**Hand-over after the visit: five-tine hydraulic orange-peel grab**

The customer makes 1/14 hydraulic construction models and sells them through dealers. Excavator owners want to load scrap and broken stone into model trucks, and the bucket can't do it. They need a five-tine orange-peel grab as an accessory, about 300 a year.

What it must do:
- Lift 2.6 kg.
- Press 8 N at each tine's tip, at normal pressure.
- Open to at least 150 mm across the tips. Shut, it must pass through a 125 mm round opening, supply hoses aside.
- Grip uneven lumps, not only round ones.
- Turn endlessly. The excavator has no spare service to drive the turning, so a push by hand will do.
- Hang plumb from any arm position, and swing at least 75° each way in the arm's plane and 65° across it.
- Weigh no more than 800 g with everything in the box.

What it fits:
- The end of the arm needs a gap of 43.6 mm and is held by two 6 mm pins 51.2 mm apart. The owner's clips are DIN 6799 size 5.
- There is one double-acting oil service: ISO VG 46, 0.4 l/min, 20 bar in normal work, 60 bar at the relief valve. Supply hose is 3 mm outside and 1.5 mm inside; ports are M3.

It works outdoors in wet sand and gets hosed down, so it mustn't rust. Dealers don't do repairs: owners must be able to change seals and hoses with hand tools. The box must hold what is needed to fit the grab.

Dealers see a list price of 750 euros, which leaves about 300 euros for making it, bought parts included.

The customer has a small precision shop with CNC lathes and mills, presses, welding benches and 3D printers. Its regular suppliers do sheet work, castings, forgings, mouldings, springs, gears, plating and anodising.

---

**What the load asks of five tines**

Shared evenly, 2.6 kg is 5.1 N a tine. I size for the bad case, one tine hooked under the whole 25.5 N. The other cases are 60 bar against a jammed tip, and the load swung out on its stops: 25.5 N × 150 mm = 3.8 N m. Uneven lumps mean that each tine must stop where it meets something.

**One cylinder each, or one for all**

A single cylinder in the core needs only two hoses. To match five small ones it must push 385 N, a 16 mm bore at 20 bar, and that would fit. But linked tines all stop when the first one touches. I give each tine its own cylinder, fed in parallel. They won't keep step, which is what an uneven lump needs.

Cylinders along the tines' backs would add an 11.5 mm gland on each side: 111 + 23 = 134 mm shut, over the 125 mm limit. So they hang beside the core, leaning 15 to 17°, barrel up. The full piston area then closes the tines and the smaller rod side opens them.

**Crank and bore**

The rod pin sits 12.2 mm from the pivot and the tip 72 mm. A stroke of 13.5 mm turns the tine from 39° open to 28° shut, and the tips open to 159 mm. A 16 mm crank would press harder, but the same stroke would turn it only about 50° and open the tips to about 125 mm.

A 7 mm bore pushes 38.5 mm² × 2 MPa = 77 N. With the rod square to the crank, that is 77 × 12.2 / 72 = 13 N at the tip. Wide open the lever is 10.04 mm, and 77 × 10.04 / 72 = 10.7 N leaves 2.7 N over the 8 N asked for seal friction. That is why the rod pins sit so low on the tines. With the pins 16° higher round the pivots and the rods 3 mm shorter, the tips would open to 166 mm, but the lever would fall to 6.3 mm there and the tip would get only 6.8 N. An 8 mm bore would cure that too, but the barrel's seal groove is 8 mm across, so barrel and gland would both have to grow. A full close takes 2.6 ml, or 0.4 s at the pump's full flow.

**A tine that is stiff but hollow**

Each tine is a rolled shell of 0.8 mm stainless 304, 54 mm wide, with a box rib on its back: two 1 mm sides 7.4 mm apart, a back strip and a bulkhead. Folded gussets brace the shell, and a 6 mm plate ground to a wedge makes the tip. Filling the rib with steel would add about 640 mm² × 7.4 mm × 0.0079 g/mm³ = 37 g a tine, some 190 g in all, and break the 800 g limit.

At 60 bar the closing moment is 231 N × 12.2 mm = 2.8 N m. Two sides alone, 10 mm deep, would see 84 MPa; 304 yields at about 205 MPa.

**Plates that locate each other**

Some twenty flat shapes at 300 grabs a year don't pay for press tools, and a cast tine needs a pattern and thicker walls. Laser cutting needs neither. Tabs and slots set the plates in the welding jigs, and pin holes are reamed in line afterwards. The tower is a 25 mm tube with three discs. Five 3 mm webs run from the base plate to the top disc, and so align the upper ears with the lower ones. They also carry bent 0.8 mm guards that keep scrap out of the bays between the cylinders.

**Ten hoses that must not wind up**

Hoses straight from the arm would end the turning after a turn or so. I use a rotary union: a 10 mm spindle in a distributor, with three O-rings parting two ring galleries. The upper gallery feeds the five caps and closes the grab; the lower one feeds the glands. The seal diameters are equal, so oil pressure doesn't push the spindle endways. A bronze washer and a circlip carry the hanging weight, (2.6 + 0.7) kg × 9.81 = 32 N. Seal drag, which I estimate at 0.1 N m, is light enough for a hand.

The head is 7075 aluminium and the distributor 6061, both anodised. The ports are flat-bottomed, which leaves 0.8 mm of wall to the spindle's bore; a drill's point would use up nearly all of it.

**Two crossed pins**

A ball joint's socket would stop it well short of 65°. A link with two crossed pins 30 mm apart swings 87° in the arm's plane, until it meets the bracket's lugs, and 73° across, until its web meets a foot on the head. There the 3.8 N m presses with about 240 N on 21 mm², or 11 MPa. Gravity is the only drive. The bracket has 4 mm cheeks with bosses for the arm's pins.

**Cylinders that an owner can open**

Caps are welded to barrels and eyes to rods. The gland screws on with an M9 × 0.5 thread and has flats for a 10 mm spanner. Barrels are turned 304, glands 7075, pistons brass. The thinnest barrel wall that holds pressure is 0.5 mm, under the seal groove: 6 MPa × 3.5 / 0.5 = 42 MPa. Each cap is welded on with its barrel in a master nut, and each gland is milled on an arbor of the same thread timing, so any pair lines up its two ports.

Banjos, hollow screws, hose nuts, sealing washers and O-rings are bought. Branch hoses are 2 × 1 mm polyamide. Each passes under a knurled nut that squeezes it on to its barb.

**Building and servicing it**

1. Weld the bracket, link, tower and tines; ream, passivate and press in the brass bushes.
2. Build the cylinders and the union. Screw the union to the tower before the banjos go on.
3. Pin the tines, the barrels and the rod eyes.
4. Fit guards, banjos and hoses, then link and bracket. Bleed, test at 90 bar and pack the kit.

One small screw holds each hinge pin; the guards come off first for the barrels' pins. For a rod seal, the rod pin and the gland's banjo come out, the gland unscrews, and the piston, held by thread lock, comes off the rod. For the spindle seals, the five upper banjos must come off first, because they stand over the flange screws.

**Check against the brief**

- 2.6 kg: met where the tines reach under the load. One tine hooked under all of it needs 25.5 × 21.5 = 548 N mm and has 77 × 10.18 = 784. Missed on a smooth lump held by friction alone: 5 × 13 N × 0.3 = 19.5 N, about 2 kg at best. A pilot-operated check valve at the closing inlet, with its own relief for locked oil that warms up, must hold the excavator's 60 bar: 5 × 39 N × 0.3 = 58 N. Its weight, its room beside the swinging link, and how its trapped oil is let off before a hose change, have to be worked out.
- 8 N at the tip: met before seal friction, with 10.7 N at worst and 13 N at best. Friction may take 2.7 N, a quarter of the push, wide open; that is to be tested.
- Opening 150 mm: met, 159 mm. Shut within 125 mm: met, 111 mm over the ribs.
- Uneven lumps: met by separate cylinders.
- Endless turning: met; drag to be tested.
- Swing: met, 87° and 73°. Whether the supply hoses let it hang plumb is to be tested.
- 800 g: to be weighed. Piece by piece the volumes add up to about 774 g with the kit, and hoses and oil add some 4 g. 800 - 778 leaves little margin: 22 g for the check valve, its relief, the wipers and longer supply hoses.
- Arm, clips and oil service: met, with 43.6 mm between the bosses, 6 mm pins 51.2 mm apart with 5 mm grooves, M3 ports and fittings for 3 × 1.5 mm hose. 60 bar is to be proved by test.
- Rust: met. In blackened steel the circlip, flange screws and plugs would need oil, so they too are bought in stainless steel.
- Wet sand: not shown. The glands have no wipers, so fine grit can reach the rod seals. Wipers, and the room for them, must be worked out and then tried in wet sand.
- Hand tools: met, though the spindle seals are slow to reach.
- Box contents: met for pins and fittings, with two mounting pins, two nipples, two hose nuts and four sealing washers. The supply hoses are drawn only as short ends; the customer must be asked how far they have to reach, and the extra weight counted.
- 300 euros: not costed. Laser-cut plates without press tools, bought fittings and pieces repeated five or ten times serve it; the check valve adds to the bill. Quotes and shop times have to be added up before release.

Other weak spots: the spindle runs in the distributor without a bush, the lands beside the top seal are only 0.65 and 0.75 mm long, and with no brake the grip depends on the excavator's valve staying tight; until the check valve is in, a leak there can drop the load. The side load on the spindle and its pressure on those lands are still to be calculated before release; if they are too high, the distributor must grow taller and take a bush.

The model that follows lacks the check valve with its relief, and the rod wipers. All must be in before release, with a smooth 2.6 kg lump lifted and the tips' push measured.

design.py (build123d, millimetres) builds the pieces and their assembly, and ends with product, the parts list, where each made piece names the folder of its shop programs. Its other words: bodies: what moves as one, the first standing still; joins: how the copies of a body hold; joints: a tree, each at 0 in the pose drawn; after: joints that move first; holds_by: the pair that keeps a setting, or hand, or load; lifted: off the floor for this move; flexible: thin and springy; stops: copies that meet at the end of a range; loops: pins that close a linkage; cables: drawn only; order: each copy with the way it comes from, and how far; show: about six seconds of the product at work; stands: false if it is held, hung or bolted down; mounted: what a wall, door or bench holds; beside: lies by the product; part_of: the larger machine; digs: goes into the ground; carries: the load of its use; yearly: how many are made in a year; spec: the ratings, loads, sizes and flows of such a product; drives: what moves each axis; tools: tool points with their payload. Part 1 of 2:

FILE: design.py
"""Five-tine hydraulic orange-peel grab for a 1/14 model excavator."""
import functools
import math

from build123d import *


# ---- Axes and pose. Heights of the tower and the union count from the plane of the tine pivots.
TINES = 5
SECTOR = 360 / TINES
FIRST_AZIMUTH = 18
PIVOT_HEIGHT = 71.6
PIVOT_R = 24.4
BARREL_PIN = (19.3, 59.6)  # radius, height
ROD_PIN = (12, 2)  # on the tine: outward and up from its pivot; so low, it keeps a long lever wide open
CROSS_Z = 106  # cross pin, through the head's eye
LINK_LENGTH = 30  # cross pin to swing pin
BRACKET_RISE = 10.6  # swing pin to the inner face of the bracket's base
TINE_ANGLES = (-2.5, 0, 8.5, 11, 4)
HEAD_AZIMUTH = 222.5
LINK_TILT = 19
BRACKET_TURN = -8
INLET_TURNS = (150, 190)  # of the two inlet banjos, from the link: both lead their hoses away from the plane that it swings in
SWING_LIMIT, CROSS_LIMIT = 86.8, 73  # each way from straight, until the link meets the hanger lugs or a foot of the head's tongue

# ---- Fits and threads
PLAY = 0.03  # off every shaft that runs in a reamed hole
SIDE_PLAY = 0.2  # on each side of an eye in its welded fork; also the end float of pins and spindle
TAB_PLAY = 0.25  # of a tab in its slot
SLIP = 0.2  # of a turned piece in a laser-cut hole
PRESS = 0.03  # a bush is so much over its seat, and its bore so much over size: pressing closes it
LEAD = 0.3  # lead-in chamfer
RELIEF = 0.9  # groove between a thread and its shoulder
POINT = 0.3  # a drill's point, in diameters
PITCH = {1.6: 0.35, 2: 0.4, 2.5: 0.45, 3: 0.5, 4: 0.7, 9: 0.5}  # M9 is a fine thread
SCREW_D, SCREW_LENGTH, SCREW_AF, SCREW_HEAD, SCREW_CLEAR = 1.6, 3, 2.5, 1.1, 1.8
SCREW_TAP = (3.2, 4)  # depth of thread, depth of drill
CORD, GROOVE_WIDE, GROOVE_DEEP = 1, 1.3, 0.8  # O-rings and their grooves

# ---- Tine
SIDE_T, SHELL_T, STRIP_T, GUSSET_T = 1, 0.8, 0.8, 0.8
RIB_GAP = 7.4
RIB_HALF = RIB_GAP / 2 + SIDE_T
HUB_R = 5
SHELL_CENTRE, SHELL_R = (7, -32.5), 27.5  # the shell's outer face
SHELL_LEAD, SHELL_ROLL, SHELL_TAIL = 2, 126, 27.2  # flat, degrees rolled, flat
SHELL_ARC = math.radians(SHELL_ROLL) * (SHELL_R - SHELL_T / 2)
SHELL_LENGTH = SHELL_LEAD + SHELL_ARC + SHELL_TAIL
TAIL_ANGLE = 90 - SHELL_ROLL
HORN_HALF, HORN_R, WAIST_AT, WAIST_R = 11, 1.5, 4, 54  # the shell's blank, from its upper end
WING_AT, WING_HALF, WING_R, TIP_R = 45.4, 27, 6, 0.8
THROAT = 17  # slot between the horns
SHELL_TAB_ANGLE, SHELL_TAB_RUN, SHELL_TAB = 10, 8, 6
BACK_CENTRE, BACK_R, BACK_START = (11, -30.8), 35.5, (30, -0.4)
RIB_RUN, RIB_END = 16, 5.5  # the rib's length on the flat tail, its height there
STRIP_EAR, STRIP_SINK = 4.5, 0.9  # the back strip is flush at its ears, and lies below the sides' edges between them
BULKHEAD_DEPTH, BULKHEAD_TAB_AT, BULKHEAD_TAB = 10.6, 4.8, 3.5
GUSSET_ANGLE, GUSSET_SPREAD, GUSSET_RISE, GUSSET_REACH = -3, 27, 9.8, 19.6
TIP_T, TIP_EDGE = 6, 0.6
PIVOT_D, BUSH_D = 4, 6  # brass bush
ROD_PIN_D, BOSS_D, BOSS_FLANGE_D, BOSS_FLANGE_T = 3.5, 6, 8.5, 1.4
KEEPER_T, KEEPER_R, KEEPER_TAIL_R, KEEPER_REACH, KEEPER_ANGLE = 1, 3.7, 2.3, 7, -25
PAD_D, PAD_T = 4.4, SCREW_LENGTH - KEEPER_T - SIDE_T  # inside the rib, for the thread of the keeper's screw

# ---- Tower
CORE_D, CORE_WALL, CORE_HOLE = 25, 1, 4
PLATE_T, DISC_T = 1.5, 2
BOTTOM_Z, BOTTOM_R, DRAIN_D = -6, 20.5, 20
BASE_Z, BASE_R, BASE_NOTCH_R = 8, 22.5, 19.5
DISC_Z, DISC_R = 66.5, 18
LOWER_EAR_R, LOWER_EAR_Y, LOWER_TAB = 5.8, RIB_HALF + SIDE_PLAY, (14.5, 18)
UPPER_EAR_R, UPPER_EAR_Y, UPPER_TAB, UPPER_EAR_FOOT = 4.2, 2.6, (13.3, 15.8), 53
RING_D, RING_T = 9, 0.6
GUARD_T, GUARD_AT, GUARD_LEAN, GUARD_BEND = 0.8, (32.7, 31.3), 19, 38
GUARD_UP, GUARD_DOWN = 32.5, 18.7
GUARD_TOP_HALF, GUARD_HALF, GUARD_FOOT_HALF = 7.7, 11.8, 4.5
GUARD_SCREWS, GUARD_HOLE, GUARD_HOLE_D = (6, 13.7), (12.8, 3.3), 1.5
WEB_T, WEB_ARM, WEB_HOLE = 3, (34, 47), (18.5, 40.5, 7)  # webs behind the guards
WEB_UP, WEB_DOWN, WEB_ROOT, WEB_TIP = 26, 14.5, 5, 1.5  # their fingers back the guard's two ends
WEB_Z, WEB_TAB = 41, 2  # their tabs in the core
WEB_SPINE = 2  # their spines key the top disc to the base plate, and so the upper ears to the lower ones

# ---- Cylinder, along its axis from the barrel pin
RETRACTED, STROKE = 52.1, 13.5
BORE, BARREL_D, ROD_D, BARREL_PIN_D = 7, 10, 3.5, ROD_PIN_D
CAP_BALL_R, CAP_CONE, CAP_COLLAR, BARREL_START, CAP_END = 4, 2.3, 7.5, 9, 12
CAP_FLAT, CAP_PORT, CAP_WAY_D = 4.3, 4.8, 1.5
GLAND_D, GLAND_START, GLAND_END, GLAND_FLAT, GLAND_PORT = 11.5, 27.5, 41.5, 5.2, 36
GLAND_AF, GLAND_SPANNER = 10, 4  # two flats for a spanner
GLAND_THREAD, GLAND_FLOOR, CHAMBER_D, CHAMBER_END = 9, 33.7, 4.6, 37.8
GLAND_SEAT_D, GLAND_MOUTH = 9.2, (9.7, 0.6)  # it takes the barrel's collar and seal; diameter and length of its lead-in
ROD_SEAL_AT, ROD_SEAL_BORE, ROD_GROOVE_D = 39.3, 3.3, 5.15
BARREL_COLLAR, BARREL_END, BARREL_NOSE_D, BARREL_MOUTH = 1.5, 33.3, 8.3, (7.6, 0.9)  # the mouth leads the piston's seal in
END_SEAL, END_GROOVE_D, END_GROOVE = (7.5, 0.8), 8, 1.1  # the O-ring between collar and thread
PISTON_LENGTH, PISTON_PLAY, PISTON_TAP = GLAND_FLOOR - CAP_END - STROKE, 0.05, (6.3, 7)
PISTON_NOSE, PISTON_SLOT = (5.8, 0.9), (1, 0.5)
ROD_PILOT, ROD_CONE = 1.8, (3, 0.7)  # the rod's length in the piston's counterbore; the cone that opens the rod seal
ROD_THREAD, ROD_STUD, ROD_SPIGOT_D, ROD_SPIGOT, ROD_NECK_D = 2.5, 3.8, 2, 1.3, 1.9
EYE_R, EYE_NECK, EYE_NECK_D = 3.5, 4.6, 3.8
EYE_BUSH_D, EYE_SOCKET = 4.5, 1.5
EYE_WIDE = RIB_GAP - 2 * BOSS_FLANGE_T - 2 * SIDE_PLAY
ROD_LENGTH = RETRACTED - EYE_NECK - CAP_END - PISTON_LENGTH

# ---- Rotary union
FLANGE_Z = DISC_Z + DISC_T
FLANGE_D, FLANGE_T, UNION_D, UNION_TOP = 34.5, 2, 21.5, 86.2
UNION_AF, PORT_FLAT = 20.6, 6.5  # twice a port face's distance from the axis; its height
PILOT_D, PILOT_T, RECESS_D, RECESS_TOP = 20.8, 1, 18, 70
FLANGE_SCREW_R, FLANGE_SCREW_D, FLANGE_SCREW_LENGTH, FLANGE_CLEAR = 14.5, 2, 4, 2.2
CLOSE_ROW, OPEN_ROW = 83, 75.5
CLOSE_GALLERY, OPEN_GALLERY = 81.6, OPEN_ROW  # the upper one lies low, to leave bore on both sides of the top seal
SPINDLE_D, SPINDLE_PLAY, SPINDLE_END, SPINDLE_SEALS = 10, 0.08, 66, (72.6, 78.5, 84)  # anodising takes 0.03 of the play
GALLERY_D, GALLERY_WIDE, UNION_MOUTH = 12.8, 1.6, (10.7, 0.8)  # ring grooves, and the lead-in for the seals
THRUST_D, THRUST_T = 16, 1
CLIP_GROOVE_D, CLIP_SLOT, CLIP_T = 9.6, 1.1, 1  # DIN 471 10 x 1
HEAD_Z, HEAD_T, HEAD_EYE_R = UNION_TOP + SIDE_PLAY, 5.3, 6.5
HEAD_NECK, HEAD_SHOULDER = (8.7, 4), 95  # centre and radius of the hollow under the eye; the height at which it runs out
HEAD_FOOT = 92  # underside of the two feet that carry the shoulders on to the link's web and end its swing
INLET_Y = 7.3
RISER_X, RISER_PLUG, CROSSWAY_Z, CROSSWAY_PLUG, PLUG_LENGTH, FEED_D = 2, 2.5, 88.2, 2, 3, 1.5  # oil ways

# ---- Fittings: bought model hydraulics, M3 x 0.5
PORT_D, PORT_TAP = 3, (3.7, 4.5)
SEAL_T, SEAL_D, SEAL_BORE = 0.4, 4.8, 3.05
BANJO_WIDE, BANJO_EDGE, BANJO_BORE = 5, 0.5, 3.1
BANJO_STACK = BANJO_WIDE + 2 * SEAL_T
BRANCH_HOSE, SUPPLY_HOSE = 2, 3  # polyamide PA12 hydraulic hose, 2 x 1 and 3 x 1.5: 60 bar working, 180 bar burst
# A barb: diameters of stem, crest, tip and bore; lengths to the crest and to the tip
BRANCH_BARB = (1.25, 1.5, 1.05, 0.75, 3.4, 5.2)
SUPPLY_BARB = (2.1, 2.5, 1.55, 1.1, 3.7, 6.2)
NUT_D, NUT_LENGTH, NUT_MOUTH_D = 4.8, 4.5, 3.4
BRANCH_THREAD, SUPPLY_THREAD = 2.5, 4  # right through a nut: it screws on to the hose, and squeezes its wall by 30 % on the barb's crest
BRANCH_STUB, SUPPLY_STUB = 1.5, 2.2  # a banjo's threaded stub, on to which the nut runs last
KNURL_TEETH, KNURL_DEEP, KNURL_R, DIAMOND_TEETH, DIAMOND_ROWS = 18, 0.1, 0.7, 14, 6
HOLLOW_AF, HOLLOW_HEAD, HOLLOW_SLOT, HOLLOW_LENGTH = 5, 1.8, (1, 0.9), BANJO_STACK + PORT_D
HOLLOW_WAIST_D, HOLLOW_WAIST, HOLLOW_BORE, HOLLOW_CROSS_D = 2.4, (1.3, 4.5), 1, 0.8
NIPPLE_HEX, NIPPLE_STUD = 2, 3.2

# ---- Link: x from the cross pin toward the swing pin, z along the swing pin
LINK_T, LINK_END_T, LINK_GAP = 1.2, 2, 7
LINK_HALF = LINK_GAP / 2 + LINK_T
LINK_NEAR, LINK_FAR, LINK_REACH, LINK_BLEND = 9, 19.2, 23.3, 6.5
LINK_END_Z, LINK_WEB_AT, LINK_TAB = 20.5, 9.4, 7
CROSS_PIN_D, SWING_PIN_D = 4, 5
HEAD_EYE_WIDE = LINK_GAP - 2 * SIDE_PLAY

# ---- Bracket: x out of the base, y along it, z along the mounting pins
BRACKET_T, BRACKET_ENDS, BRACKET_HALF, BRACKET_BORE = 1.5, (-36, 33.5), 26, 15
BRACKET_LIP, BRACKET_NOTCH, BRACKET_FLARE = (1, 12.5), (22.5, 10), (4.5, 14)
BRACKET_HOLE_D, BRACKET_ROW, BRACKET_PAIRS = 3, (-32.6, 6.9, 4), ((-22.1, 17), (-18.7, 12.2), (20.3, 16.7))
CHEEK_T, CHEEK_Z, CHEEK_TABS, CHEEK_FOOT = 4, 23.3, ((-30, -24), (-13, -7), (9, 15)), (-35.5, 31.5)
CHEEK_PINS, CHEEK_LOBES, CHEEK_WAIST = ((13, -31), (8, 20)), (9, 8), (10.5, -1, 30)
RECESS_WIDE, RECESS_DEEP = 2.5, 1
CHEEK_RECESSES = (((3, -24), (8, -20), (8, -14)), ((3, -15), (3, -6)), ((7.5, -8), (7.5, -1), (3, 4)), ((9, 6), (9, 10), (3.2, 12.5)))
MOUNT_D, MOUNT_BOSS_D, MOUNT_FLANGE_D, MOUNT_FLANGE_T = 6, 9, 11, 1.5
LUG_T, LUG_R, LUG_HALF, LUG_FOOT = 3, 5, 13, 3
LUG_Z = LINK_END_Z - SIDE_PLAY  # outer face
LUG_TAB, LUG_POCKET = 8, 0.7  # a lug's tab, and the depth of its pocket in the base's outer face

# ---- Pins: diameter, grip, head diameter, head height, across the head's flats
PIVOT_PIN = (PIVOT_D, 2 * (LOWER_EAR_Y + PLATE_T + RING_T) + SIDE_PLAY, 6.5, 1.2, 5.5)
UPPER_PIN = (BARREL_PIN_D, 2 * (UPPER_EAR_Y + PLATE_T) + SIDE_PLAY, 5.5, 1, 4.5)
CROSS_PIN = (CROSS_PIN_D, 2 * LINK_HALF + SIDE_PLAY, 6, 1.2, 5)
SWING_PIN = (SWING_PIN_D, 2 * (LINK_END_Z + LINK_END_T) + SIDE_PLAY, 8, 2, 6.5)
WASHER_D, WASHER_T, WASHER_RIM, WASHER_CUP_D = 6.2, 0.6, 1.3, 4.6
MOUNT_LENGTH, MOUNT_HEAD_D, MOUNT_HEAD, MOUNT_FLATS, MOUNT_DISH = 57, 9, 2, 8, (5.5, 0.2)
MOUNT_GROOVE_D, MOUNT_GROOVE = 5, 0.8  # for a DIN 6799 size 5 clip

ON_FLOOR = (Align.CENTER, Align.CENTER, Align.MIN)
HANGING = (Align.CENTER, Align.CENTER, Align.MAX)


# ---- Sketch helpers
def polar(centre, radius, degrees):
    return (centre[0] + radius * math.cos(math.radians(degrees)), centre[1] + radius * math.sin(math.radians(degrees)))


def tangent(a, b):
    """Direction of the outward normal of the line that runs from circle a to circle b."""
    return math.degrees(math.atan2(b[1] - a[1], b[0] - a[0]) - math.acos((a[2] - b[2]) / math.dist(a[:2], b[:2])))


def outline(*circles):
    """A face drawn anticlockwise round circles (x, y, r): r < 0 is a hollow curve, no r a corner."""
    circles = [(*c, 0)[:3] for c in circles]
    normals = [tangent(a, b) for a, b in zip(circles, circles[1:] + circles[:1])]
    with BuildSketch() as sketch:
        with BuildLine():
            for k, circle in enumerate(circles):
                come, leave, r, after = normals[k - 1], normals[k], circle[2], circles[(k + 1) % len(circles)]
                if r:
                    turn = (leave - come) % 360 - 360 * (r < 0)
                    ThreePointArc(*(polar(circle, r, come + turn * f) for f in (0, 0.5, 1)))
                Line(polar(circle, r, leave), polar(after, after[2], leave))
        make_face()
    return sketch.sketch


def both_sides(half):
    """The circles of an outline's upper half, followed by their mirror images."""
    return [*half, *((c[0], -c[1], *c[2:]) for c in half[::-1] if c[1])]


def half_section(points):
    """The half section of a turned piece, from (diameter, z) points."""
    with BuildSketch(Plane.XZ) as sketch:
        with BuildLine():
            Polyline([(d / 2, z) for d, z in points], close=True)
        make_face()
    return sketch.sketch


@functools.cache
def drilled(d, depth):
    """The room of a blind hole, down from z = 0."""
    with BuildPart() as hole:
        revolve(half_section([(0, 0), (d, 0), (d, -depth), (0, -depth - POINT * d)]), Axis.Z)
    return hole.part


@functools.cache
def tapped(d, thread, depth):
    """The room of a blind tapped hole, down from z = 0."""
    with BuildPart() as hole:
        add(drilled(d - PITCH[d], depth))
        Cylinder(d / 2, thread, align=HANGING)
    return hole.part


@functools.cache
def flat_tapped(d, thread, depth):
    """The room of a flat-bottomed tapped hole, down from z = 0."""
    with BuildPart() as hole:
        Cylinder((d - PITCH[d]) / 2, depth, align=HANGING)
        Cylinder(d / 2, thread, align=HANGING)
    return hole.part


def facing(point, way):
    return Plane(origin=point, z_dir=way).location


# ---- Tine: x outward from its pivot, y up in the flat pieces
TAIL_START = polar(SHELL_CENTRE, SHELL_R, TAIL_ANGLE)
RIB_FOOT = polar(TAIL_START, RIB_RUN, TAIL_ANGLE - 90)
RIB_HEEL = polar(RIB_FOOT, RIB_END, TAIL_ANGLE)
BULKHEAD_ANGLE = tangent((*BACK_CENTRE, BACK_R), (*BACK_START, 0))
STRIP_R = BACK_R - STRIP_SINK
STRIP_FROM = tangent((*BACK_CENTRE, STRIP_R), (*BACK_START, 0))
STRIP_TO = tangent((*RIB_HEEL, 0), (*BACK_CENTRE, STRIP_R))
STRIP_ROLL = (STRIP_FROM - STRIP_TO) % 360
STRIP_LEAD = math.dist(BACK_START, polar(BACK_CENTRE, STRIP_R, STRIP_FROM))
STRIP_TAIL = math.dist(RIB_HEEL, polar(BACK_CENTRE, STRIP_R, STRIP_TO))
KEEPER_SCREW = polar(ROD_PIN, KEEPER_REACH, KEEPER_ANGLE)
SHELL_TABS = ((polar(SHELL_CENTRE, SHELL_R, SHELL_TAB_ANGLE), SHELL_TAB_ANGLE),
              (polar(TAIL_START, SHELL_TAB_RUN, TAIL_ANGLE - 90), TAIL_ANGLE))


def make_tine_side():
    with BuildPart() as side:
        with BuildSketch():
            add(outline((0, 0, HUB_R), (*SHELL_CENTRE, -SHELL_R), RIB_FOOT, RIB_HEEL, (*BACK_CENTRE, BACK_R), BACK_START,
                        (*ROD_PIN, HUB_R)))
            for point, angle in SHELL_TABS:  # tapered, so that both enter the shell in one move
                with Locations(Location(polar(point, 0.2, angle), angle + 90)):
                    Trapezoid(SHELL_TAB, SHELL_T + 0.2, 45, align=(Align.CENTER, Align.MIN))
            for point, angle in ((BACK_START, STRIP_FROM), (RIB_HEEL, STRIP_TO)):  # sloped seats for the back strip's ears
                with Locations(Location(polar(point, 2 * STRIP_T, angle), angle + 90)):
                    Trapezoid(2 * STRIP_EAR + 9 * STRIP_T, 3 * STRIP_T, 35, align=(Align.CENTER, Align.MIN), mode=Mode.SUBTRACT)
            with Locations(Location(BACK_START, BULKHEAD_ANGLE) * Pos(-BULKHEAD_TAB_AT, -STRIP_T / 2)):
                Rectangle(BULKHEAD_TAB + TAB_PLAY, STRIP_T + TAB_PLAY, mode=Mode.SUBTRACT)
        extrude(amount=SIDE_T)
        Hole(BUSH_D / 2)
        with Locations(ROD_PIN):
            Hole(BOSS_D / 2)
        with Locations(KEEPER_SCREW):
            Hole(SCREW_D / 2)
    return side.part


@functools.cache
def shell_blank():
    """The shell unrolled, x from its upper end to its point."""
    return outline(*both_sides([(SHELL_LENGTH - TIP_R, 0, TIP_R), (WING_AT, WING_HALF - WING_R, WING_R),
                                (WAIST_AT, HORN_HALF + WAIST_R, -WAIST_R),
                                (HORN_R, HORN_HALF - HORN_R, HORN_R), (0, RIB_GAP / 2), (THROAT, RIB_GAP / 2)]))


def shell_half_width(x):
    return (shell_blank() & Edge.make_line((x, 0), (x, 2 * WING_HALF))).bounding_box().max.Y


def on_shell(degrees):
    """A place on the shell's outer face: x toward its point, z outward."""
    u, w = polar(SHELL_CENTRE, SHELL_R, degrees)
    return Pos(u, 0, w) * Rot(0, 90 - degrees, 0)


def make_tine_shell():
    roll_axis = Axis((SHELL_CENTRE[0], 0, SHELL_CENTRE[1]), (0, 1, 0))
    stations = [k / 48 for k in range(49)]
    with BuildPart() as shell:
        with BuildSketch(Plane(on_shell(90) * Rot(0, 90, 0))):
            Rectangle(SHELL_T, 2 * WING_HALF + 2, align=(Align.MIN, Align.CENTER))
        revolve(axis=roll_axis, revolution_arc=SHELL_ROLL)
        for f in stations:
            with BuildSketch(Plane(on_shell(90 - f * SHELL_ROLL) * Rot(0, 90, 0))):
                Rectangle(4 * SHELL_T, 2 * shell_half_width(SHELL_LEAD + f * SHELL_ARC))
        loft(mode=Mode.INTERSECT)
        for degrees, at, keep in ((90, SHELL_LEAD, Align.MAX), (TAIL_ANGLE, SHELL_LEAD + SHELL_ARC, Align.MIN)):
            with BuildSketch(Plane(on_shell(degrees))):
                with Locations((-at, 0)):
                    add(shell_blank())
                Rectangle(SHELL_LENGTH, 4 * WING_HALF, align=(keep, Align.CENTER), mode=Mode.INTERSECT)
            extrude(amount=-SHELL_T)
        with BuildSketch(Plane(on_shell(90) * Rot(0, 90, 0))):
            Rectangle(4 * SHELL_T, RIB_GAP)
        revolve(axis=roll_axis, revolution_arc=SHELL_ROLL * (THROAT - SHELL_LEAD) / SHELL_ARC, mode=Mode.SUBTRACT)
        with Locations(on_shell(SHELL_TAB_ANGLE), on_shell(TAIL_ANGLE) * Pos(SHELL_TAB_RUN, 0)):
            with GridLocations(0, RIB_GAP + SIDE_T, 1, 2):
                Box(SHELL_TAB + TAB_PLAY, SIDE_T + TAB_PLAY, 4 * SHELL_T, mode=Mode.SUBTRACT)
    return shell.part


def on_back(degrees):
    u, w = polar(BACK_CENTRE, STRIP_R, degrees)
    return Pos(u, 0, w) * Rot(0, 90 - degrees, 0)


def strip_end(run):
    """A flat end of the back strip, x from the start of the roll, with the ears that lie in the sides."""
    with BuildSketch() as end:
        with Locations((run / 2, 0)):
            Rectangle(abs(run), RIB_GAP)
        with Locations((run - math.copysign(STRIP_EAR / 2, run), 0)):
            Rectangle(STRIP_EAR, 2 * RIB_HALF)
    return end.sketch


def make_back_strip():
    with BuildPart() as strip:
        with BuildSketch(Plane(on_back(STRIP_FROM) * Rot(0, 90, 0))):
            Rectangle(STRIP_T, RIB_GAP, align=(Align.MIN, Align.CENTER))
        revolve(axis=Axis((BACK_CENTRE[0], 0, BACK_CENTRE[1]), (0, 1, 0)), revolution_arc=STRIP_ROLL)
        for degrees, run in ((STRIP_FROM, -STRIP_LEAD), (STRIP_TO, STRIP_TAIL)):
            with BuildSketch(Plane(on_back(degrees))):
                add(strip_end(run))
            extrude(amount=-STRIP_T)
    return strip.part


def make_bulkhead():
    with BuildPart() as bulkhead:
        with BuildSketch():
            with Locations((STRIP_T + SLIP, 0)):
                Rectangle(BULKHEAD_DEPTH - STRIP_T - SLIP, RIB_GAP, align=(Align.MIN, Align.CENTER))
            with Locations((BULKHEAD_TAB_AT, 0)):
                Rectangle(BULKHEAD_TAB, 2 * RIB_HALF)
        extrude(amount=STRIP_T)
    return bulkhead.part


# The gusset is a folded pyramid: its ridge runs from the rib down to the shell, and its two feet lie where these meet.
RIDGE_SLOPE = math.atan2(GUSSET_RISE, GUSSET_REACH)
FOOT_SPREAD = SHELL_R * math.sin(math.radians(GUSSET_SPREAD))
FOOT_DROP = SHELL_R + GUSSET_RISE - SHELL_R * math.cos(math.radians(GUSSET_SPREAD))
GUSSET_FALL = math.atan2(FOOT_DROP * math.cos(RIDGE_SLOPE), FOOT_SPREAD)  # of each flank
GUSSET_SETBACK = GUSSET_T * math.tan(GUSSET_FALL)


def gusset_flank():
    """One flank, x along the ridge and y from the end of the bend."""
    def on_rib(w):
        return (w * math.sin(GUSSET_FALL) * math.tan(RIDGE_SLOPE), w - GUSSET_SETBACK)

    def on_roll(w):
        height = math.sqrt(SHELL_R ** 2 - (w * math.cos(GUSSET_FALL)) ** 2)
        return ((SHELL_R + GUSSET_RISE - height - w * math.sin(GUSSET_FALL) * math.cos(RIDGE_SLOPE)) / math.sin(RIDGE_SLOPE),
                w - GUSSET_SETBACK)

    foot = FOOT_SPREAD / math.cos(GUSSET_FALL)
    steps = [GUSSET_SETBACK + (foot - GUSSET_SETBACK) * k / 4 for k in range(5)]
    with BuildSketch() as flank:
        with BuildLine():
            Polyline(on_roll(foot), on_rib(GUSSET_SETBACK), on_roll(GUSSET_SETBACK))
            ThreePointArc(*map(on_roll, steps[:3]))
            ThreePointArc(*map(on_roll, steps[2:]))
        make_face()
    return flank.sketch


def make_gusset():
    """One flank lies on z = 0; the other is folded up about a line along x."""
    bend_axis, bend = Axis((0, 0, 2 * GUSSET_T), (-1, 0, 0)), 2 * math.degrees(GUSSET_FALL)
    with BuildPart() as gusset:
        extrude(gusset_flank(), GUSSET_T, dir=(0, 0, 1))
        revolve(gusset.faces().filter_by(Plane.XZ).sort_by(Axis.Y)[0], bend_axis, bend)
        extrude(gusset_flank().mirror(Plane.XZ).rotate(bend_axis, bend), GUSSET_T,
                dir=Vector(0, 0, 1).rotate(Axis((0, 0, 0), (-1, 0, 0)), bend))
    return gusset.part


TIP_LENGTH = SHELL_TAIL - RIB_RUN
TIP_BEVEL = 27


def tip_blank():
    half = shell_half_width(SHELL_LENGTH - TIP_LENGTH)
    return outline((0, -half), (TIP_LENGTH - TIP_R, 0, TIP_R), (0, half))


def make_tine_tip():
    with BuildPart() as tip:
        extrude(tip_blank(), TIP_T)
        split(bisect_by=Plane(Pos(TIP_LENGTH, 0, TIP_EDGE) * Rot(0, TIP_BEVEL, 0)), keep=Keep.BOTTOM)
    return tip.part


def boss_section(bore, spigot, length, flange, thickness):
    """A flanged boss: the spigot stands up from z = 0, the flange lies below."""
    spigot -= PLAY
    return [(bore, length), (spigot - 2 * LEAD, length), (spigot, length - LEAD), (spigot, 0), (flange, 0), (flange, -thickness),
            (bore, -thickness)]


ROD_BOSS = (ROD_PIN_D, BOSS_D, SIDE_T, BOSS_FLANGE_D, BOSS_FLANGE_T)
CHEEK_BOSS = (MOUNT_D, MOUNT_BOSS_D, CHEEK_T, MOUNT_FLANGE_D, MOUNT_FLANGE_T)


def make_rod_boss():
    with BuildPart() as boss:
        revolve(half_section(boss_section(*ROD_BOSS)), Axis.Z)
    return boss.part


def plain_bush(bore, seat, length):
    with BuildPart() as bush:
        Cylinder((seat + PRESS) / 2, length, align=ON_FLOOR)
        chamfer(bush.edges().filter_by(GeomType.CIRCLE), LEAD)
        Hole((bore + PRESS) / 2)
    return bush.part


PIVOT_BUSH = (PIVOT_D, BUSH_D, 2 * RIB_HALF)


def make_pivot_bush():
    return plain_bush(*PIVOT_BUSH)


ROD_PIN_LENGTH = 2 * RIB_HALF + KEEPER_T


def make_rod_pin():
    with BuildPart() as pin:
        Cylinder((ROD_PIN_D - PLAY) / 2, ROD_PIN_LENGTH, align=ON_FLOOR)
        chamfer(pin.edges().filter_by(GeomType.CIRCLE), LEAD)
    return pin.part


def make_keeper():
    with BuildPart() as keeper:
        extrude(outline((0, 0, KEEPER_R), (KEEPER_REACH, 0, KEEPER_TAIL_R)), KEEPER_T)
        Hole((ROD_PIN_D + SLIP) / 2)
        with Locations((KEEPER_REACH, 0)):
            Hole(SCREW_CLEAR / 2)
    return keeper.part


def make_screw_pad():
    return flat_ring(PAD_D, SCREW_D, PAD_T)


# ---- Tower. Flat discs have a tine on +x; ears and webs are drawn as (radius, height).
def against_core(y):
    return math.sqrt((CORE_D / 2) ** 2 - y ** 2)


def ear_slots(tab, y):
    with BuildSketch() as slots:
        with PolarLocations(sum(tab) / 2, TINES):
            with GridLocations(0, 2 * y + PLATE_T, 1, 2):
                Rectangle(tab[1] - tab[0] + TAB_PLAY, PLATE_T + TAB_PLAY)
    return slots.sketch


def spine_slots(inner):
    """The slots for the webs' spines, from this radius outward."""
    with BuildSketch() as slots:
        with PolarLocations(inner, TINES, SECTOR / 2):
            Rectangle(CORE_D / 2 + WEB_SPINE + SLIP - inner, WEB_T + SLIP, align=(Align.MIN, Align.CENTER))
    return slots.sketch


CORE_Z = BOTTOM_Z + PLATE_T


def make_core_tube():
    with BuildPart() as tube:
        Cylinder(CORE_D / 2, DISC_Z - CORE_Z, align=ON_FLOOR)
        Hole(CORE_D / 2 - CORE_WALL)
        with Locations((0, 0, WEB_Z - CORE_Z)):
            with PolarLocations(CORE_D / 2, TINES, SECTOR / 2):
                Cylinder(CORE_HOLE / 2, 4 * CORE_WALL, rotation=(0, 90, 0), mode=Mode.SUBTRACT)
    return tube.part


def make_bottom_plate():
    with BuildPart() as plate:
        with BuildSketch():
            Circle(BOTTOM_R)
            Circle(DRAIN_D / 2, mode=Mode.SUBTRACT)
            add(ear_slots(LOWER_TAB, LOWER_EAR_Y), mode=Mode.SUBTRACT)
        extrude(amount=PLATE_T)
    return plate.part


def make_base_plate():
    with BuildPart() as plate:
        with BuildSketch():
            Circle(BASE_R)
            Circle((CORE_D + TAB_PLAY) / 2, mode=Mode.SUBTRACT)
            add(ear_slots(LOWER_TAB, LOWER_EAR_Y), mode=Mode.SUBTRACT)
            add(spine_slots(CORE_D / 2 - CORE_WALL), mode=Mode.SUBTRACT)
            with PolarLocations(BASE_NOTCH_R, TINES):
                Rectangle(BASE_R, 2 * LOWER_EAR_Y, align=(Align.MIN, Align.CENTER), mode=Mode.SUBTRACT)
        extrude(amount=PLATE_T)
    return plate.part


def make_top_disc():
    with BuildPart() as disc:
        with BuildSketch():
            Circle(DISC_R)
            Circle((PILOT_D + SLIP) / 2, mode=Mode.SUBTRACT)
            add(ear_slots(UPPER_TAB, UPPER_EAR_Y), mode=Mode.SUBTRACT)
            add(spine_slots((CORE_D - SLIP) / 2), mode=Mode.SUBTRACT)
        extrude(amount=DISC_T)
        with PolarLocations(FLANGE_SCREW_R, TINES):
            Hole(FLANGE_SCREW_D / 2)
    return disc.part


def make_lower_ear():
    root, toe = against_core(LOWER_EAR_Y), math.sqrt(BOTTOM_R ** 2 - LOWER_EAR_Y ** 2) + TAB_PLAY
    with BuildPart() as ear:
        with BuildSketch():
            add(outline((root, CORE_Z), (toe, CORE_Z), (toe, -LOWER_EAR_R), (PIVOT_R, 0, LOWER_EAR_R), (PIVOT_R + 1, BASE_Z + 1, -3),
                        (math.sqrt(BASE_R ** 2 - LOWER_EAR_Y ** 2), BASE_Z), (root, BASE_Z)))
            with Locations((LOWER_TAB[0], BOTTOM_Z)):
                Rectangle(LOWER_TAB[1] - LOWER_TAB[0], BASE_Z + PLATE_T - BOTTOM_Z, align=Align.MIN)
        extrude(amount=PLATE_T)
        with Locations((PIVOT_R, 0)):
            Hole(PIVOT_D / 2)
    return ear.part


def make_upper_ear():
    root = against_core(UPPER_EAR_Y)
    with BuildPart() as ear:
        with BuildSketch():
            add(outline((root, UPPER_EAR_FOOT), (*BARREL_PIN, UPPER_EAR_R), (DISC_R - 0.5, DISC_Z), (root, DISC_Z)))
            with Locations((UPPER_TAB[0], DISC_Z)):
                Rectangle(UPPER_TAB[1] - UPPER_TAB[0], DISC_T - LEAD, align=Align.MIN)
        extrude(amount=PLATE_T)
        with Locations(BARREL_PIN):
            Hole(BARREL_PIN_D / 2)
    return ear.part


def flat_ring(outside, inside, thickness):
    with BuildPart() as ring:
        Cylinder(outside / 2, thickness, align=ON_FLOOR)
        Hole(inside / 2)
    return ring.part


def make_pivot_ring():
    return flat_ring(RING_D, PIVOT_D, RING_T)


def behind_guard(run):
    """The point of the guard's inner face that lies so far up from its bend."""
    return polar(polar(GUARD_AT, GUARD_T, 180 + GUARD_LEAN), run, 90 + GUARD_LEAN)


def make_guard_web():
    low, high = WEB_ARM
    bend, foot_lean = polar(GUARD_AT, 2 * GUARD_T, 180 + GUARD_LEAN), GUARD_LEAN - GUARD_BEND
    foot = polar(polar(bend, GUARD_T - SIDE_PLAY, foot_lean), WEB_DOWN, foot_lean - 90)  # clear of the foot by the bend's tolerance
    top, (low_root, high_root) = behind_guard(WEB_UP), ((behind_guard(z - GUARD_AT[1])[0] - WEB_ROOT, z) for z in WEB_ARM)
    with BuildPart() as web:
        with BuildSketch():
            add(outline((CORE_D / 2, low), low_root, polar(foot, -WEB_TIP, foot_lean), foot, (*bend, GUARD_T),
                        top, polar(top, -WEB_TIP, GUARD_LEAN), high_root, (CORE_D / 2, high)))
            with Locations((CORE_D / 2, WEB_Z)):
                Rectangle(2 * CORE_WALL, WEB_TAB)
            with Locations((CORE_D / 2, BASE_Z + LEAD)):
                Rectangle(WEB_SPINE, DISC_Z + DISC_T - BASE_Z - 2 * LEAD, align=Align.MIN)
        extrude(amount=WEB_T)
        with Locations(WEB_HOLE[:2]):
            Hole(WEB_HOLE[2] / 2)
        with Locations(*(facing((*behind_guard(run), WEB_T / 2), (*polar((0, 0), 1, GUARD_LEAN), 0)) for run in GUARD_SCREWS)):
            add(tapped(SCREW_D, *SCREW_TAP), mode=Mode.SUBTRACT)
    return web.part


def guard_flange(run, end_half, holes, hole_d):
    """A flange of the guard, x from the end of the bend."""
    with BuildSketch() as flange:
        Polygon((0, -GUARD_HALF), (run, -end_half), (run, end_half), (0, GUARD_HALF), align=None)
        fillet([v for v in flange.vertices() if abs(v.X) > 1], GUARD_T)
        with Locations(*holes):
            Circle(hole_d / 2, mode=Mode.SUBTRACT)
    return flange.sketch


GUARD_UPPER = (GUARD_UP, GUARD_TOP_HALF, [(run, 0) for run in GUARD_SCREWS], SCREW_CLEAR)
GUARD_LOWER = (-GUARD_DOWN, GUARD_FOOT_HALF, [(-GUARD_HOLE[0], side * GUARD_HOLE[1]) for side in (1, -1)], GUARD_HOLE_D)


def make_guard():
    """Its outer face lies on z = 0, and its foot is folded up."""
    bend_axis = Axis((0, 0, 2 * GUARD_T), (0, 1, 0))
    with BuildPart() as guard:
        extrude(guard_flange(*GUARD_UPPER), GUARD_T, dir=(0, 0, 1))
        revolve(guard.faces().filter_by(Plane.YZ).sort_by(Axis.X)[0], bend_axis, GUARD_BEND)
        extrude(guard_flange(*GUARD_LOWER).rotate(bend_axis, GUARD_BEND), GUARD_T, dir=Vector(0, 0, 1).rotate(Axis.Y, GUARD_BEND))
    return guard.part


# ---- Pins: the head stands on z = 0, the shank hangs below
def pin_section(d, grip, head_d, head):
    d -= PLAY
    return [(0, -grip), (d - 2 * LEAD, -grip), (d, LEAD - grip), (d, 0), (head_d, 0), (head_d, head - LEAD), (head_d - 2 * LEAD, head),
            (0, head)]


def headed_pin(d, grip, head_d, head, flats):
    with BuildPart() as pin:
        revolve(half_section(pin_section(d, grip, head_d, head)), Axis.Z)
        Box(2 * head_d, flats, 4 * grip, mode=Mode.INTERSECT)
        with Locations(facing((0, 0, -grip), (0, 0, -1))):
            add(tapped(SCREW_D, *SCREW_TAP), mode=Mode.SUBTRACT)
    return pin.part


def make_pivot_pin():
    return headed_pin(*PIVOT_PIN)


def make_barrel_pin():
    return headed_pin(*UPPER_PIN)


def make_cross_pin():
    return headed_pin(*CROSS_PIN)


def make_swing_pin():
    return headed_pin(*SWING_PIN)


def washer_section():
    """A cup, whose rim guards the head of its screw."""
    return [(SCREW_CLEAR, 0), (WASHER_D, 0), (WASHER_D, WASHER_RIM - LEAD), (WASHER_D - 2 * LEAD, WASHER_RIM), (WASHER_CUP_D, WASHER_RIM),
            (WASHER_CUP_D, WASHER_T), (SCREW_CLEAR, WASHER_T)]


def make_pin_washer():
    with BuildPart() as washer:
        revolve(half_section(washer_section()), Axis.Z)
    return washer.part


MOUNT_GROOVE_Z = -2 * (CHEEK_Z + CHEEK_T) - LEAD


def make_mounting_pin():
    with BuildPart() as pin:
        revolve(half_section(pin_section(MOUNT_D, MOUNT_LENGTH, MOUNT_HEAD_D, MOUNT_HEAD)), Axis.Z)
        Box(2 * MOUNT_HEAD_D, MOUNT_FLATS, 4 * MOUNT_LENGTH, mode=Mode.INTERSECT)
        with Locations((0, 0, MOUNT_GROOVE_Z - MOUNT_GROOVE)):
            add(flat_ring(MOUNT_HEAD_D, MOUNT_GROOVE_D, MOUNT_GROOVE), mode=Mode.SUBTRACT)
        with Locations((0, 0, MOUNT_HEAD)):
            Cylinder(MOUNT_DISH[0] / 2, MOUNT_DISH[1], align=HANGING, mode=Mode.SUBTRACT)
    return pin.part


# ---- Cylinder: z from the barrel pin toward the rod, ports on +x
CAP_BLEND = tangent((0, 0, CAP_BALL_R), (BARREL_D / 2, CAP_CONE, 0))  # where the ball runs into the cone
CAP_WIDE = 2 * (UPPER_EAR_Y - SIDE_PLAY)
CAP_SPIGOT_D = BORE - PLAY


def make_cylinder_cap():
    blend = polar((0, 0), CAP_BALL_R, CAP_BLEND)
    with BuildPart() as cap:
        with BuildSketch(Plane.XZ):
            with BuildLine():
                RadiusArc((0, -CAP_BALL_R), blend, -CAP_BALL_R)
                Polyline(blend, (BARREL_D / 2, CAP_CONE), (BARREL_D / 2, BARREL_START - LEAD), (BARREL_D / 2 - LEAD, BARREL_START),
                         (CAP_SPIGOT_D / 2, BARREL_START),
                         (CAP_SPIGOT_D / 2, CAP_END - LEAD), (CAP_SPIGOT_D / 2 - LEAD, CAP_END), (0, CAP_END), (0, -CAP_BALL_R))
            make_face()
        revolve(axis=Axis.Z)
        with Locations(*(Pos(0, 0, CAP_COLLAR) * Rot(0, 0, turn) * Pos(flat, 0)
                         for turn, flat in ((0, CAP_FLAT), (90, CAP_WIDE / 2), (270, CAP_WIDE / 2)))):
            Box(BARREL_D, 2 * BARREL_D, 2 * BARREL_D, align=(Align.MIN, Align.CENTER, Align.MAX), mode=Mode.SUBTRACT)
        Cylinder(EYE_BUSH_D / 2, BARREL_D, rotation=(90, 0, 0), mode=Mode.SUBTRACT)
        with Locations(facing((CAP_FLAT, 0, CAP_PORT), (1, 0, 0))):
            add(tapped(PORT_D, *PORT_TAP), mode=Mode.SUBTRACT)
        with Locations((0, 0, CAP_END)):
            add(drilled(CAP_WAY_D, CAP_END - CAP_PORT), mode=Mode.SUBTRACT)
    return cap.part


COLLAR_END = GLAND_START + BARREL_COLLAR
THREAD_START, THREAD_END = COLLAR_END + END_GROOVE, GLAND_FLOOR - RELIEF


def make_barrel():
    """The collar centres the gland, which seats on the shoulder behind it. The seal lies in a groove between collar and thread."""
    collar, (mouth_d, mouth) = GLAND_SEAT_D - PLAY, BARREL_MOUTH
    with BuildPart() as barrel:
        revolve(half_section([(BORE, BARREL_START), (BARREL_D - 2 * LEAD, BARREL_START), (BARREL_D, BARREL_START + LEAD),
                              (BARREL_D, GLAND_START), (collar, GLAND_START), (collar, COLLAR_END), (END_GROOVE_D, COLLAR_END),
                              (END_GROOVE_D, THREAD_START), (GLAND_THREAD, THREAD_START), (GLAND_THREAD, THREAD_END),
                              (BARREL_NOSE_D, BARREL_END), (mouth_d, BARREL_END), (BORE, BARREL_END - mouth)]), Axis.Z)
    return barrel.part


def make_gland():
    """The thread runs out in a relief, so the gland always reaches the barrel's shoulder."""
    mouth_d, mouth = GLAND_MOUTH
    with BuildPart() as gland:
        revolve(half_section([(mouth_d, GLAND_START), (GLAND_D, GLAND_START), (GLAND_D, GLAND_END - LEAD), (GLAND_D - 2 * LEAD, GLAND_END),
                              (ROD_D + 2 * LEAD, GLAND_END), (ROD_D, GLAND_END - LEAD), (ROD_D, CHAMBER_END), (CHAMBER_D, CHAMBER_END),
                              (CHAMBER_D, GLAND_FLOOR), (GLAND_SEAT_D, GLAND_FLOOR), (GLAND_SEAT_D, THREAD_END), (GLAND_THREAD, THREAD_END),
                              (GLAND_THREAD, THREAD_START), (GLAND_SEAT_D, THREAD_START), (GLAND_SEAT_D, GLAND_START + mouth)]), Axis.Z)
        with Locations((0, 0, ROD_SEAL_AT)):
            Cylinder(ROD_GROOVE_D / 2, GROOVE_WIDE, mode=Mode.SUBTRACT)
        split(bisect_by=Plane.YZ.offset(GLAND_FLAT), keep=Keep.BOTTOM)
        with Locations((0, 0, GLAND_END)):
            with GridLocations(0, GLAND_AF + GLAND_D, 1, 2):
                Box(GLAND_D, GLAND_D, GLAND_SPANNER, align=HANGING, mode=Mode.SUBTRACT)
        with Locations(facing((GLAND_FLAT, 0, GLAND_PORT), (1, 0, 0))):
            Cylinder(PORT_D / 2, GLAND_FLAT, align=HANGING, mode=Mode.SUBTRACT)
    return gland.part


PISTON_GROOVE_D = BORE - 2 * GROOVE_DEEP


def make_piston():
    """The nose, at z = 0, stops on the gland, and its counterbore centres the rod.
    A slot in each end lets oil over the whole face while it lies on its stop; that of the crown also takes a screwdriver."""
    nose_d, nose = PISTON_NOSE
    with BuildPart() as piston:
        with Locations((0, 0, -nose)):
            Cylinder((BORE - PISTON_PLAY) / 2, PISTON_LENGTH - nose, align=HANGING)
        chamfer(piston.edges().filter_by(GeomType.CIRCLE), LEAD)
        Cylinder(nose_d / 2, nose, align=HANGING)
        with Locations((0, 0, -PISTON_LENGTH), (0, 0, -PISTON_SLOT[1])):
            Box(PISTON_SLOT[0], BARREL_D, PISTON_SLOT[1], align=ON_FLOOR, mode=Mode.SUBTRACT)
        with Locations((0, 0, -(PISTON_LENGTH + GROOVE_WIDE) / 2)):
            add(flat_ring(BARREL_D, PISTON_GROOVE_D, GROOVE_WIDE), mode=Mode.SUBTRACT)
        Cylinder(ROD_D / 2, ROD_PILOT, align=HANGING, mode=Mode.SUBTRACT)
        add(flat_tapped(ROD_THREAD, *PISTON_TAP), mode=Mode.SUBTRACT)
    return piston.part


ROD_TIP = -ROD_PILOT - ROD_STUD


def make_piston_rod():
    """The piston's nose lies at z = 0."""
    d, spigot, end, (cone_d, cone) = ROD_D - PLAY, ROD_SPIGOT_D - PLAY, ROD_LENGTH + ROD_SPIGOT, ROD_CONE
    with BuildPart() as rod:
        revolve(half_section([(0, ROD_TIP), (ROD_NECK_D, ROD_TIP), (ROD_THREAD, ROD_TIP + LEAD), (ROD_THREAD, -ROD_PILOT - RELIEF),
                              (ROD_NECK_D, -ROD_PILOT - RELIEF), (ROD_NECK_D, -ROD_PILOT), (cone_d, -ROD_PILOT), (d, cone - ROD_PILOT),
                              (d, ROD_LENGTH), (spigot, ROD_LENGTH), (spigot, end - LEAD), (spigot - 2 * LEAD, end), (0, end)]), Axis.Z)
    return rod.part


def make_rod_eye():
    with BuildPart() as eye:
        Sphere(EYE_R)
        Cylinder(EYE_NECK_D / 2, EYE_NECK, align=HANGING)
        Box(4 * EYE_R, EYE_WIDE, 4 * EYE_R, mode=Mode.INTERSECT)
        with Locations(facing((0, EYE_WIDE / 2, 0), (0, 1, 0))):
            CounterSinkHole(EYE_BUSH_D / 2, EYE_BUSH_D / 2 + LEAD, counter_sink_angle=90)
        with Locations((0, 0, -EYE_NECK)):
            Cylinder(ROD_SPIGOT_D / 2, EYE_SOCKET, align=ON_FLOOR, mode=Mode.SUBTRACT)
    return eye.part


EYE_BUSH = (ROD_PIN_D, EYE_BUSH_D, EYE_WIDE)


def make_eye_bush():
    return plain_bush(*EYE_BUSH)


# ---- Rotary union
FLANGE_TOP, HEAD_TOP = FLANGE_Z + FLANGE_T, HEAD_Z + HEAD_T
PORT_ROWS = ((CLOSE_ROW, 0, CLOSE_GALLERY), (OPEN_ROW, SECTOR / 2, OPEN_GALLERY))  # height, azimuth from a tine, gallery
CLIP_Z = RECESS_TOP - THRUST_T - CLIP_T
SPINDLE_GROOVE_D = SPINDLE_D - 2 * GROOVE_DEEP


def make_distributor():
    """Its ports are flat-bottomed: a drill's point would almost reach the spindle's bore."""
    foot, (mouth_d, mouth) = FLANGE_Z - PILOT_T, UNION_MOUTH
    with BuildPart() as body:
        revolve(half_section([(RECESS_D, foot), (PILOT_D - 2 * LEAD, foot), (PILOT_D, foot + LEAD), (PILOT_D, FLANGE_Z),
                              (FLANGE_D, FLANGE_Z), (FLANGE_D, FLANGE_TOP - LEAD), (FLANGE_D - 2 * LEAD, FLANGE_TOP), (UNION_D, FLANGE_TOP),
                              (UNION_D, UNION_TOP), (mouth_d, UNION_TOP), (SPINDLE_D, UNION_TOP - mouth), (SPINDLE_D, RECESS_TOP),
                              (RECESS_D, RECESS_TOP)]), Axis.Z)
        for z, azimuth, gallery in PORT_ROWS:
            wall = [(0, GALLERY_WIDE / 2 + LEAD), (SPINDLE_D, GALLERY_WIDE / 2 + LEAD), (SPINDLE_D + 2 * LEAD, GALLERY_WIDE / 2),
                    (GALLERY_D, GALLERY_WIDE / 2)]
            revolve(half_section([(d, gallery + h) for d, h in wall] + [(d, gallery - h) for d, h in wall[::-1]]), Axis.Z,
                    mode=Mode.SUBTRACT)
            with Locations((0, 0, z)):
                with PolarLocations(UNION_AF / 2, TINES, azimuth):
                    Box(PORT_D, SPINDLE_D, PORT_FLAT, align=(Align.MIN, Align.CENTER, Align.CENTER), mode=Mode.SUBTRACT)
                    add(flat_tapped(PORT_D, *PORT_TAP), rotation=(0, 90, 0), mode=Mode.SUBTRACT)
        with Locations((0, 0, FLANGE_TOP)):
            with PolarLocations(FLANGE_SCREW_R, TINES):
                Hole(FLANGE_CLEAR / 2)
    return body.part


def on_stop(z):
    """The point at this height of the link's inner web, at the end of the cross swing."""
    angle = math.radians(CROSS_LIMIT)
    return ((LINK_WEB_AT + (CROSS_Z - z) * math.cos(angle)) / math.sin(angle), z)

def eye_outline():
    """The head's tongue, as (x, height): foot, neck and eye."""
    x, r = HEAD_NECK
    half = [on_stop(HEAD_FOOT), on_stop(HEAD_SHOULDER), (x, HEAD_SHOULDER + r, -r)]
    return outline(*half, (0, CROSS_Z, HEAD_EYE_R), *((-c[0], *c[1:]) for c in half[::-1]))


def crossway(side):
    """Mouth on the rim, direction and length of the drilling that joins a riser to its inlet."""
    riser, inlet = Vector(side * RISER_X, 0, CROSSWAY_Z), Vector(0, side * INLET_Y, CROSSWAY_Z)
    way = (inlet - riser).normalized()
    along = side * RISER_X * way.X
    mouth = riser - way * (along + math.sqrt(along ** 2 + (UNION_D / 2) ** 2 - RISER_X ** 2))
    return mouth, way, (inlet - mouth).length


PLUG_SINK = 0.3
PLUG_TAP = PLUG_LENGTH + 1
RISER_LENGTH = CROSSWAY_Z + 0.5 - SPINDLE_END
RISERS = ((1, CLOSE_GALLERY), (-1, OPEN_GALLERY))  # side, gallery


def make_swivel_head():
    d = SPINDLE_D - SPINDLE_PLAY
    with BuildPart() as head:
        revolve(half_section([(0, SPINDLE_END), (d - 2 * LEAD, SPINDLE_END), (d, SPINDLE_END + 3 * LEAD), (d, HEAD_Z), (UNION_D, HEAD_Z),
                              (UNION_D, HEAD_FOOT), (0, HEAD_FOOT)]), Axis.Z)
        with Locations((0, 0, HEAD_TOP)):
            with GridLocations(0, HEAD_EYE_WIDE + UNION_D, 1, 2):
                Box(UNION_D, UNION_D, HEAD_T, align=ON_FLOOR, mode=Mode.SUBTRACT)
        with Locations(*((0, 0, z - GROOVE_WIDE / 2) for z in SPINDLE_SEALS)):
            add(flat_ring(GALLERY_D, SPINDLE_GROOVE_D, GROOVE_WIDE), mode=Mode.SUBTRACT)
        with Locations((0, 0, CLIP_Z)):
            add(flat_ring(GALLERY_D, CLIP_GROOVE_D, CLIP_SLOT), mode=Mode.SUBTRACT)
        with BuildSketch(Plane.XZ):
            add(eye_outline())
            with Locations((0, CROSS_Z)):
                Circle(CROSS_PIN_D / 2, mode=Mode.SUBTRACT)
        extrude(amount=HEAD_EYE_WIDE / 2, both=True)
        for side, gallery in RISERS:
            mouth, way, length = crossway(side)
            with Locations((0, side * INLET_Y, HEAD_TOP)):
                add(flat_tapped(PORT_D, *PORT_TAP), mode=Mode.SUBTRACT)
            with Locations(facing(mouth - way, -way)):
                add(tapped(CROSSWAY_PLUG, PLUG_TAP + 1, length + 1), mode=Mode.SUBTRACT)
            with Locations(facing((side * RISER_X, 0, SPINDLE_END), (0, 0, -1))):
                add(tapped(RISER_PLUG, PLUG_TAP, RISER_LENGTH), mode=Mode.SUBTRACT)
            with Locations(facing((side * SPINDLE_D / 2, 0, gallery), (side, 0, 0))):
                add(drilled(FEED_D, SPINDLE_D / 2 - RISER_X), mode=Mode.SUBTRACT)
    return head.part


def make_thrust_washer():
    return flat_ring(THRUST_D, SPINDLE_D + SLIP, THRUST_T)


# ---- Bought fittings
def barb_section(z, barb):
    """The barb of a hose end, from its shoulder at z up to its tip."""
    stem, crest, tip, _, crest_at, length = barb
    return [(0, z), (stem, z), (stem, z + crest_at), (crest, z + crest_at), (tip, z + length), (0, z + length)]


def banjo(barb, stub_d, stub):
    """The hose leaves along z; the hollow screw passes along x."""
    with BuildPart() as body:
        Box(BANJO_WIDE, BANJO_WIDE, BANJO_WIDE)
        chamfer(body.edges().filter_by(Axis.X), BANJO_EDGE)
        revolve(half_section(barb_section(BANJO_WIDE / 2, barb)), Axis.Z)
        with Locations((0, 0, BANJO_WIDE / 2)):
            Cylinder(stub_d / 2, stub, align=ON_FLOOR)
        Cylinder(BANJO_BORE / 2, BANJO_WIDE, rotation=(0, 90, 0), mode=Mode.SUBTRACT)
        Cylinder(barb[3] / 2, BANJO_WIDE + barb[5], align=ON_FLOOR, mode=Mode.SUBTRACT)
    return body.part


def make_banjo():
    return banjo(BRANCH_BARB, BRANCH_THREAD, BRANCH_STUB)


def make_inlet_banjo():
    return banjo(SUPPLY_BARB, SUPPLY_THREAD, SUPPLY_STUB)


HOLLOW_ROUND_D = 5.6  # the hexagon's corners are turned off


def make_banjo_screw():
    """At 0.25 N m it presses 39 MPa on the nitrile faces of its two sealing rings."""
    with BuildPart() as screw:
        revolve(half_section([(0, -HOLLOW_LENGTH), (PORT_D - 2 * LEAD, -HOLLOW_LENGTH), (PORT_D, LEAD - HOLLOW_LENGTH),
                              (PORT_D, -HOLLOW_WAIST[1]), (HOLLOW_WAIST_D, -HOLLOW_WAIST[1]),
                              (HOLLOW_WAIST_D, -HOLLOW_WAIST[0]), (PORT_D, -HOLLOW_WAIST[0]), (PORT_D, 0), (HOLLOW_ROUND_D, 0),
                              (HOLLOW_ROUND_D, HOLLOW_HEAD - LEAD),
                              (HOLLOW_ROUND_D - 2 * LEAD, HOLLOW_HEAD), (0, HOLLOW_HEAD)]), Axis.Z)
        with BuildSketch():
            RegularPolygon(HOLLOW_AF / 2, 6, major_radius=False)
        extrude(amount=2 * HOLLOW_LENGTH, both=True, mode=Mode.INTERSECT)
        with Locations((0, 0, HOLLOW_HEAD)):
            Box(HOLLOW_SLOT[0], 2 * HOLLOW_AF, HOLLOW_SLOT[1], align=HANGING, mode=Mode.SUBTRACT)
        with Locations(facing((0, 0, -HOLLOW_LENGTH), (0, 0, -1))):
            add(drilled(HOLLOW_BORE, HOLLOW_LENGTH - BANJO_STACK / 2 + HOLLOW_CROSS_D / 2), mode=Mode.SUBTRACT)
        with Locations((0, 0, -BANJO_STACK / 2)):
            Cylinder(HOLLOW_CROSS_D / 2, PORT_D, rotation=(0, 90, 0), mode=Mode.SUBTRACT)
    return screw.part


def knurl(teeth, first=0):
    """The corners of a nut's section: ridge and furrow in turn."""
    return [polar((0, 0), NUT_D / 2 - KNURL_DEEP * ((k + first) % 2), 180 * k / teeth) for k in range(2 * teeth)]


def make_hose_nut():
    with BuildPart() as nut:
        with BuildSketch() as section:
            Polygon(*knurl(KNURL_TEETH), align=None)
            fillet(section.vertices(), KNURL_R)
        extrude(amount=NUT_LENGTH)
        with Locations((0, 0, NUT_LENGTH)):
            CounterSinkHole(BRANCH_THREAD / 2, NUT_MOUTH_D / 2, counter_sink_angle=90)
    return nut.part


def make_supply_nut():
    with BuildPart() as nut:
        for row in range(DIAMOND_ROWS + 1):
            with BuildSketch(Plane.XY.offset(NUT_LENGTH * row / DIAMOND_ROWS)):
                Polygon(*knurl(DIAMOND_TEETH, row), align=None)
        loft(ruled=True)
        Hole(SUPPLY_THREAD / 2)
    return nut.part


def make_nipple():
    """Its sealing ring sits on the stud, under the hexagon's flat face."""
    with BuildPart() as nipple:
        with BuildSketch():
            RegularPolygon(HOLLOW_AF / 2, 6, major_radius=False)
            Circle(HOLLOW_ROUND_D / 2, mode=Mode.INTERSECT)
        extrude(amount=NIPPLE_HEX)
        Cylinder(PORT_D / 2, NIPPLE_STUD, align=HANGING)
        chamfer(nipple.edges().sort_by(Axis.Z)[0], LEAD)
        revolve(half_section(barb_section(NIPPLE_HEX, SUPPLY_BARB)), Axis.Z)
        Hole(SUPPLY_BARB[3] / 2)
    return nipple.part


# ---- Link
def make_link_side():
    with BuildPart() as side:
        with BuildSketch():
            add(outline(*both_sides([(LINK_FAR, LINK_REACH), (LINK_NEAR, LINK_REACH),
                                     (LINK_NEAR - LINK_BLEND, LINK_HALF + LINK_BLEND + LEAD, -LINK_BLEND), (0, 0, LINK_HALF)])))
            with Locations((LINK_WEB_AT + LINK_T / 2, 0)):
                Rectangle(LINK_T + TAB_PLAY, LINK_TAB + TAB_PLAY, mode=Mode.SUBTRACT)
            with Locations((LINK_FAR, 0)):
                Rectangle(2 * LINK_T, LINK_TAB + TAB_PLAY, mode=Mode.SUBTRACT)
        extrude(amount=LINK_T)
        Hole(CROSS_PIN_D / 2)
    return side.part


def make_link_web():
    with BuildPart() as web:
        with BuildSketch():
            Rectangle(LINK_GAP, 2 * LINK_END_Z)
            Rectangle(2 * LINK_HALF, LINK_TAB)
        extrude(amount=LINK_T)
    return web.part


def make_link_end():
    tongue = (LINK_GAP - TAB_PLAY) / 2
    with BuildPart() as end:
        extrude(outline(*both_sides([(LINK_LENGTH, 0, LINK_HALF), (LINK_FAR, LINK_HALF), (LINK_FAR, tongue), (LINK_WEB_AT, tongue)])),
                LINK_END_T)
        with Locations((LINK_LENGTH, 0)):
            Hole(SWING_PIN_D / 2)
    return end.part


# ---- Bracket
def lug_pockets():
    with BuildSketch() as pockets:
        with GridLocations(0, 2 * LUG_Z - LUG_T, 1, 2):
            SlotCenterToCenter(LUG_TAB - 2 * LEAD, LUG_T + SLIP)
    return pockets.sketch
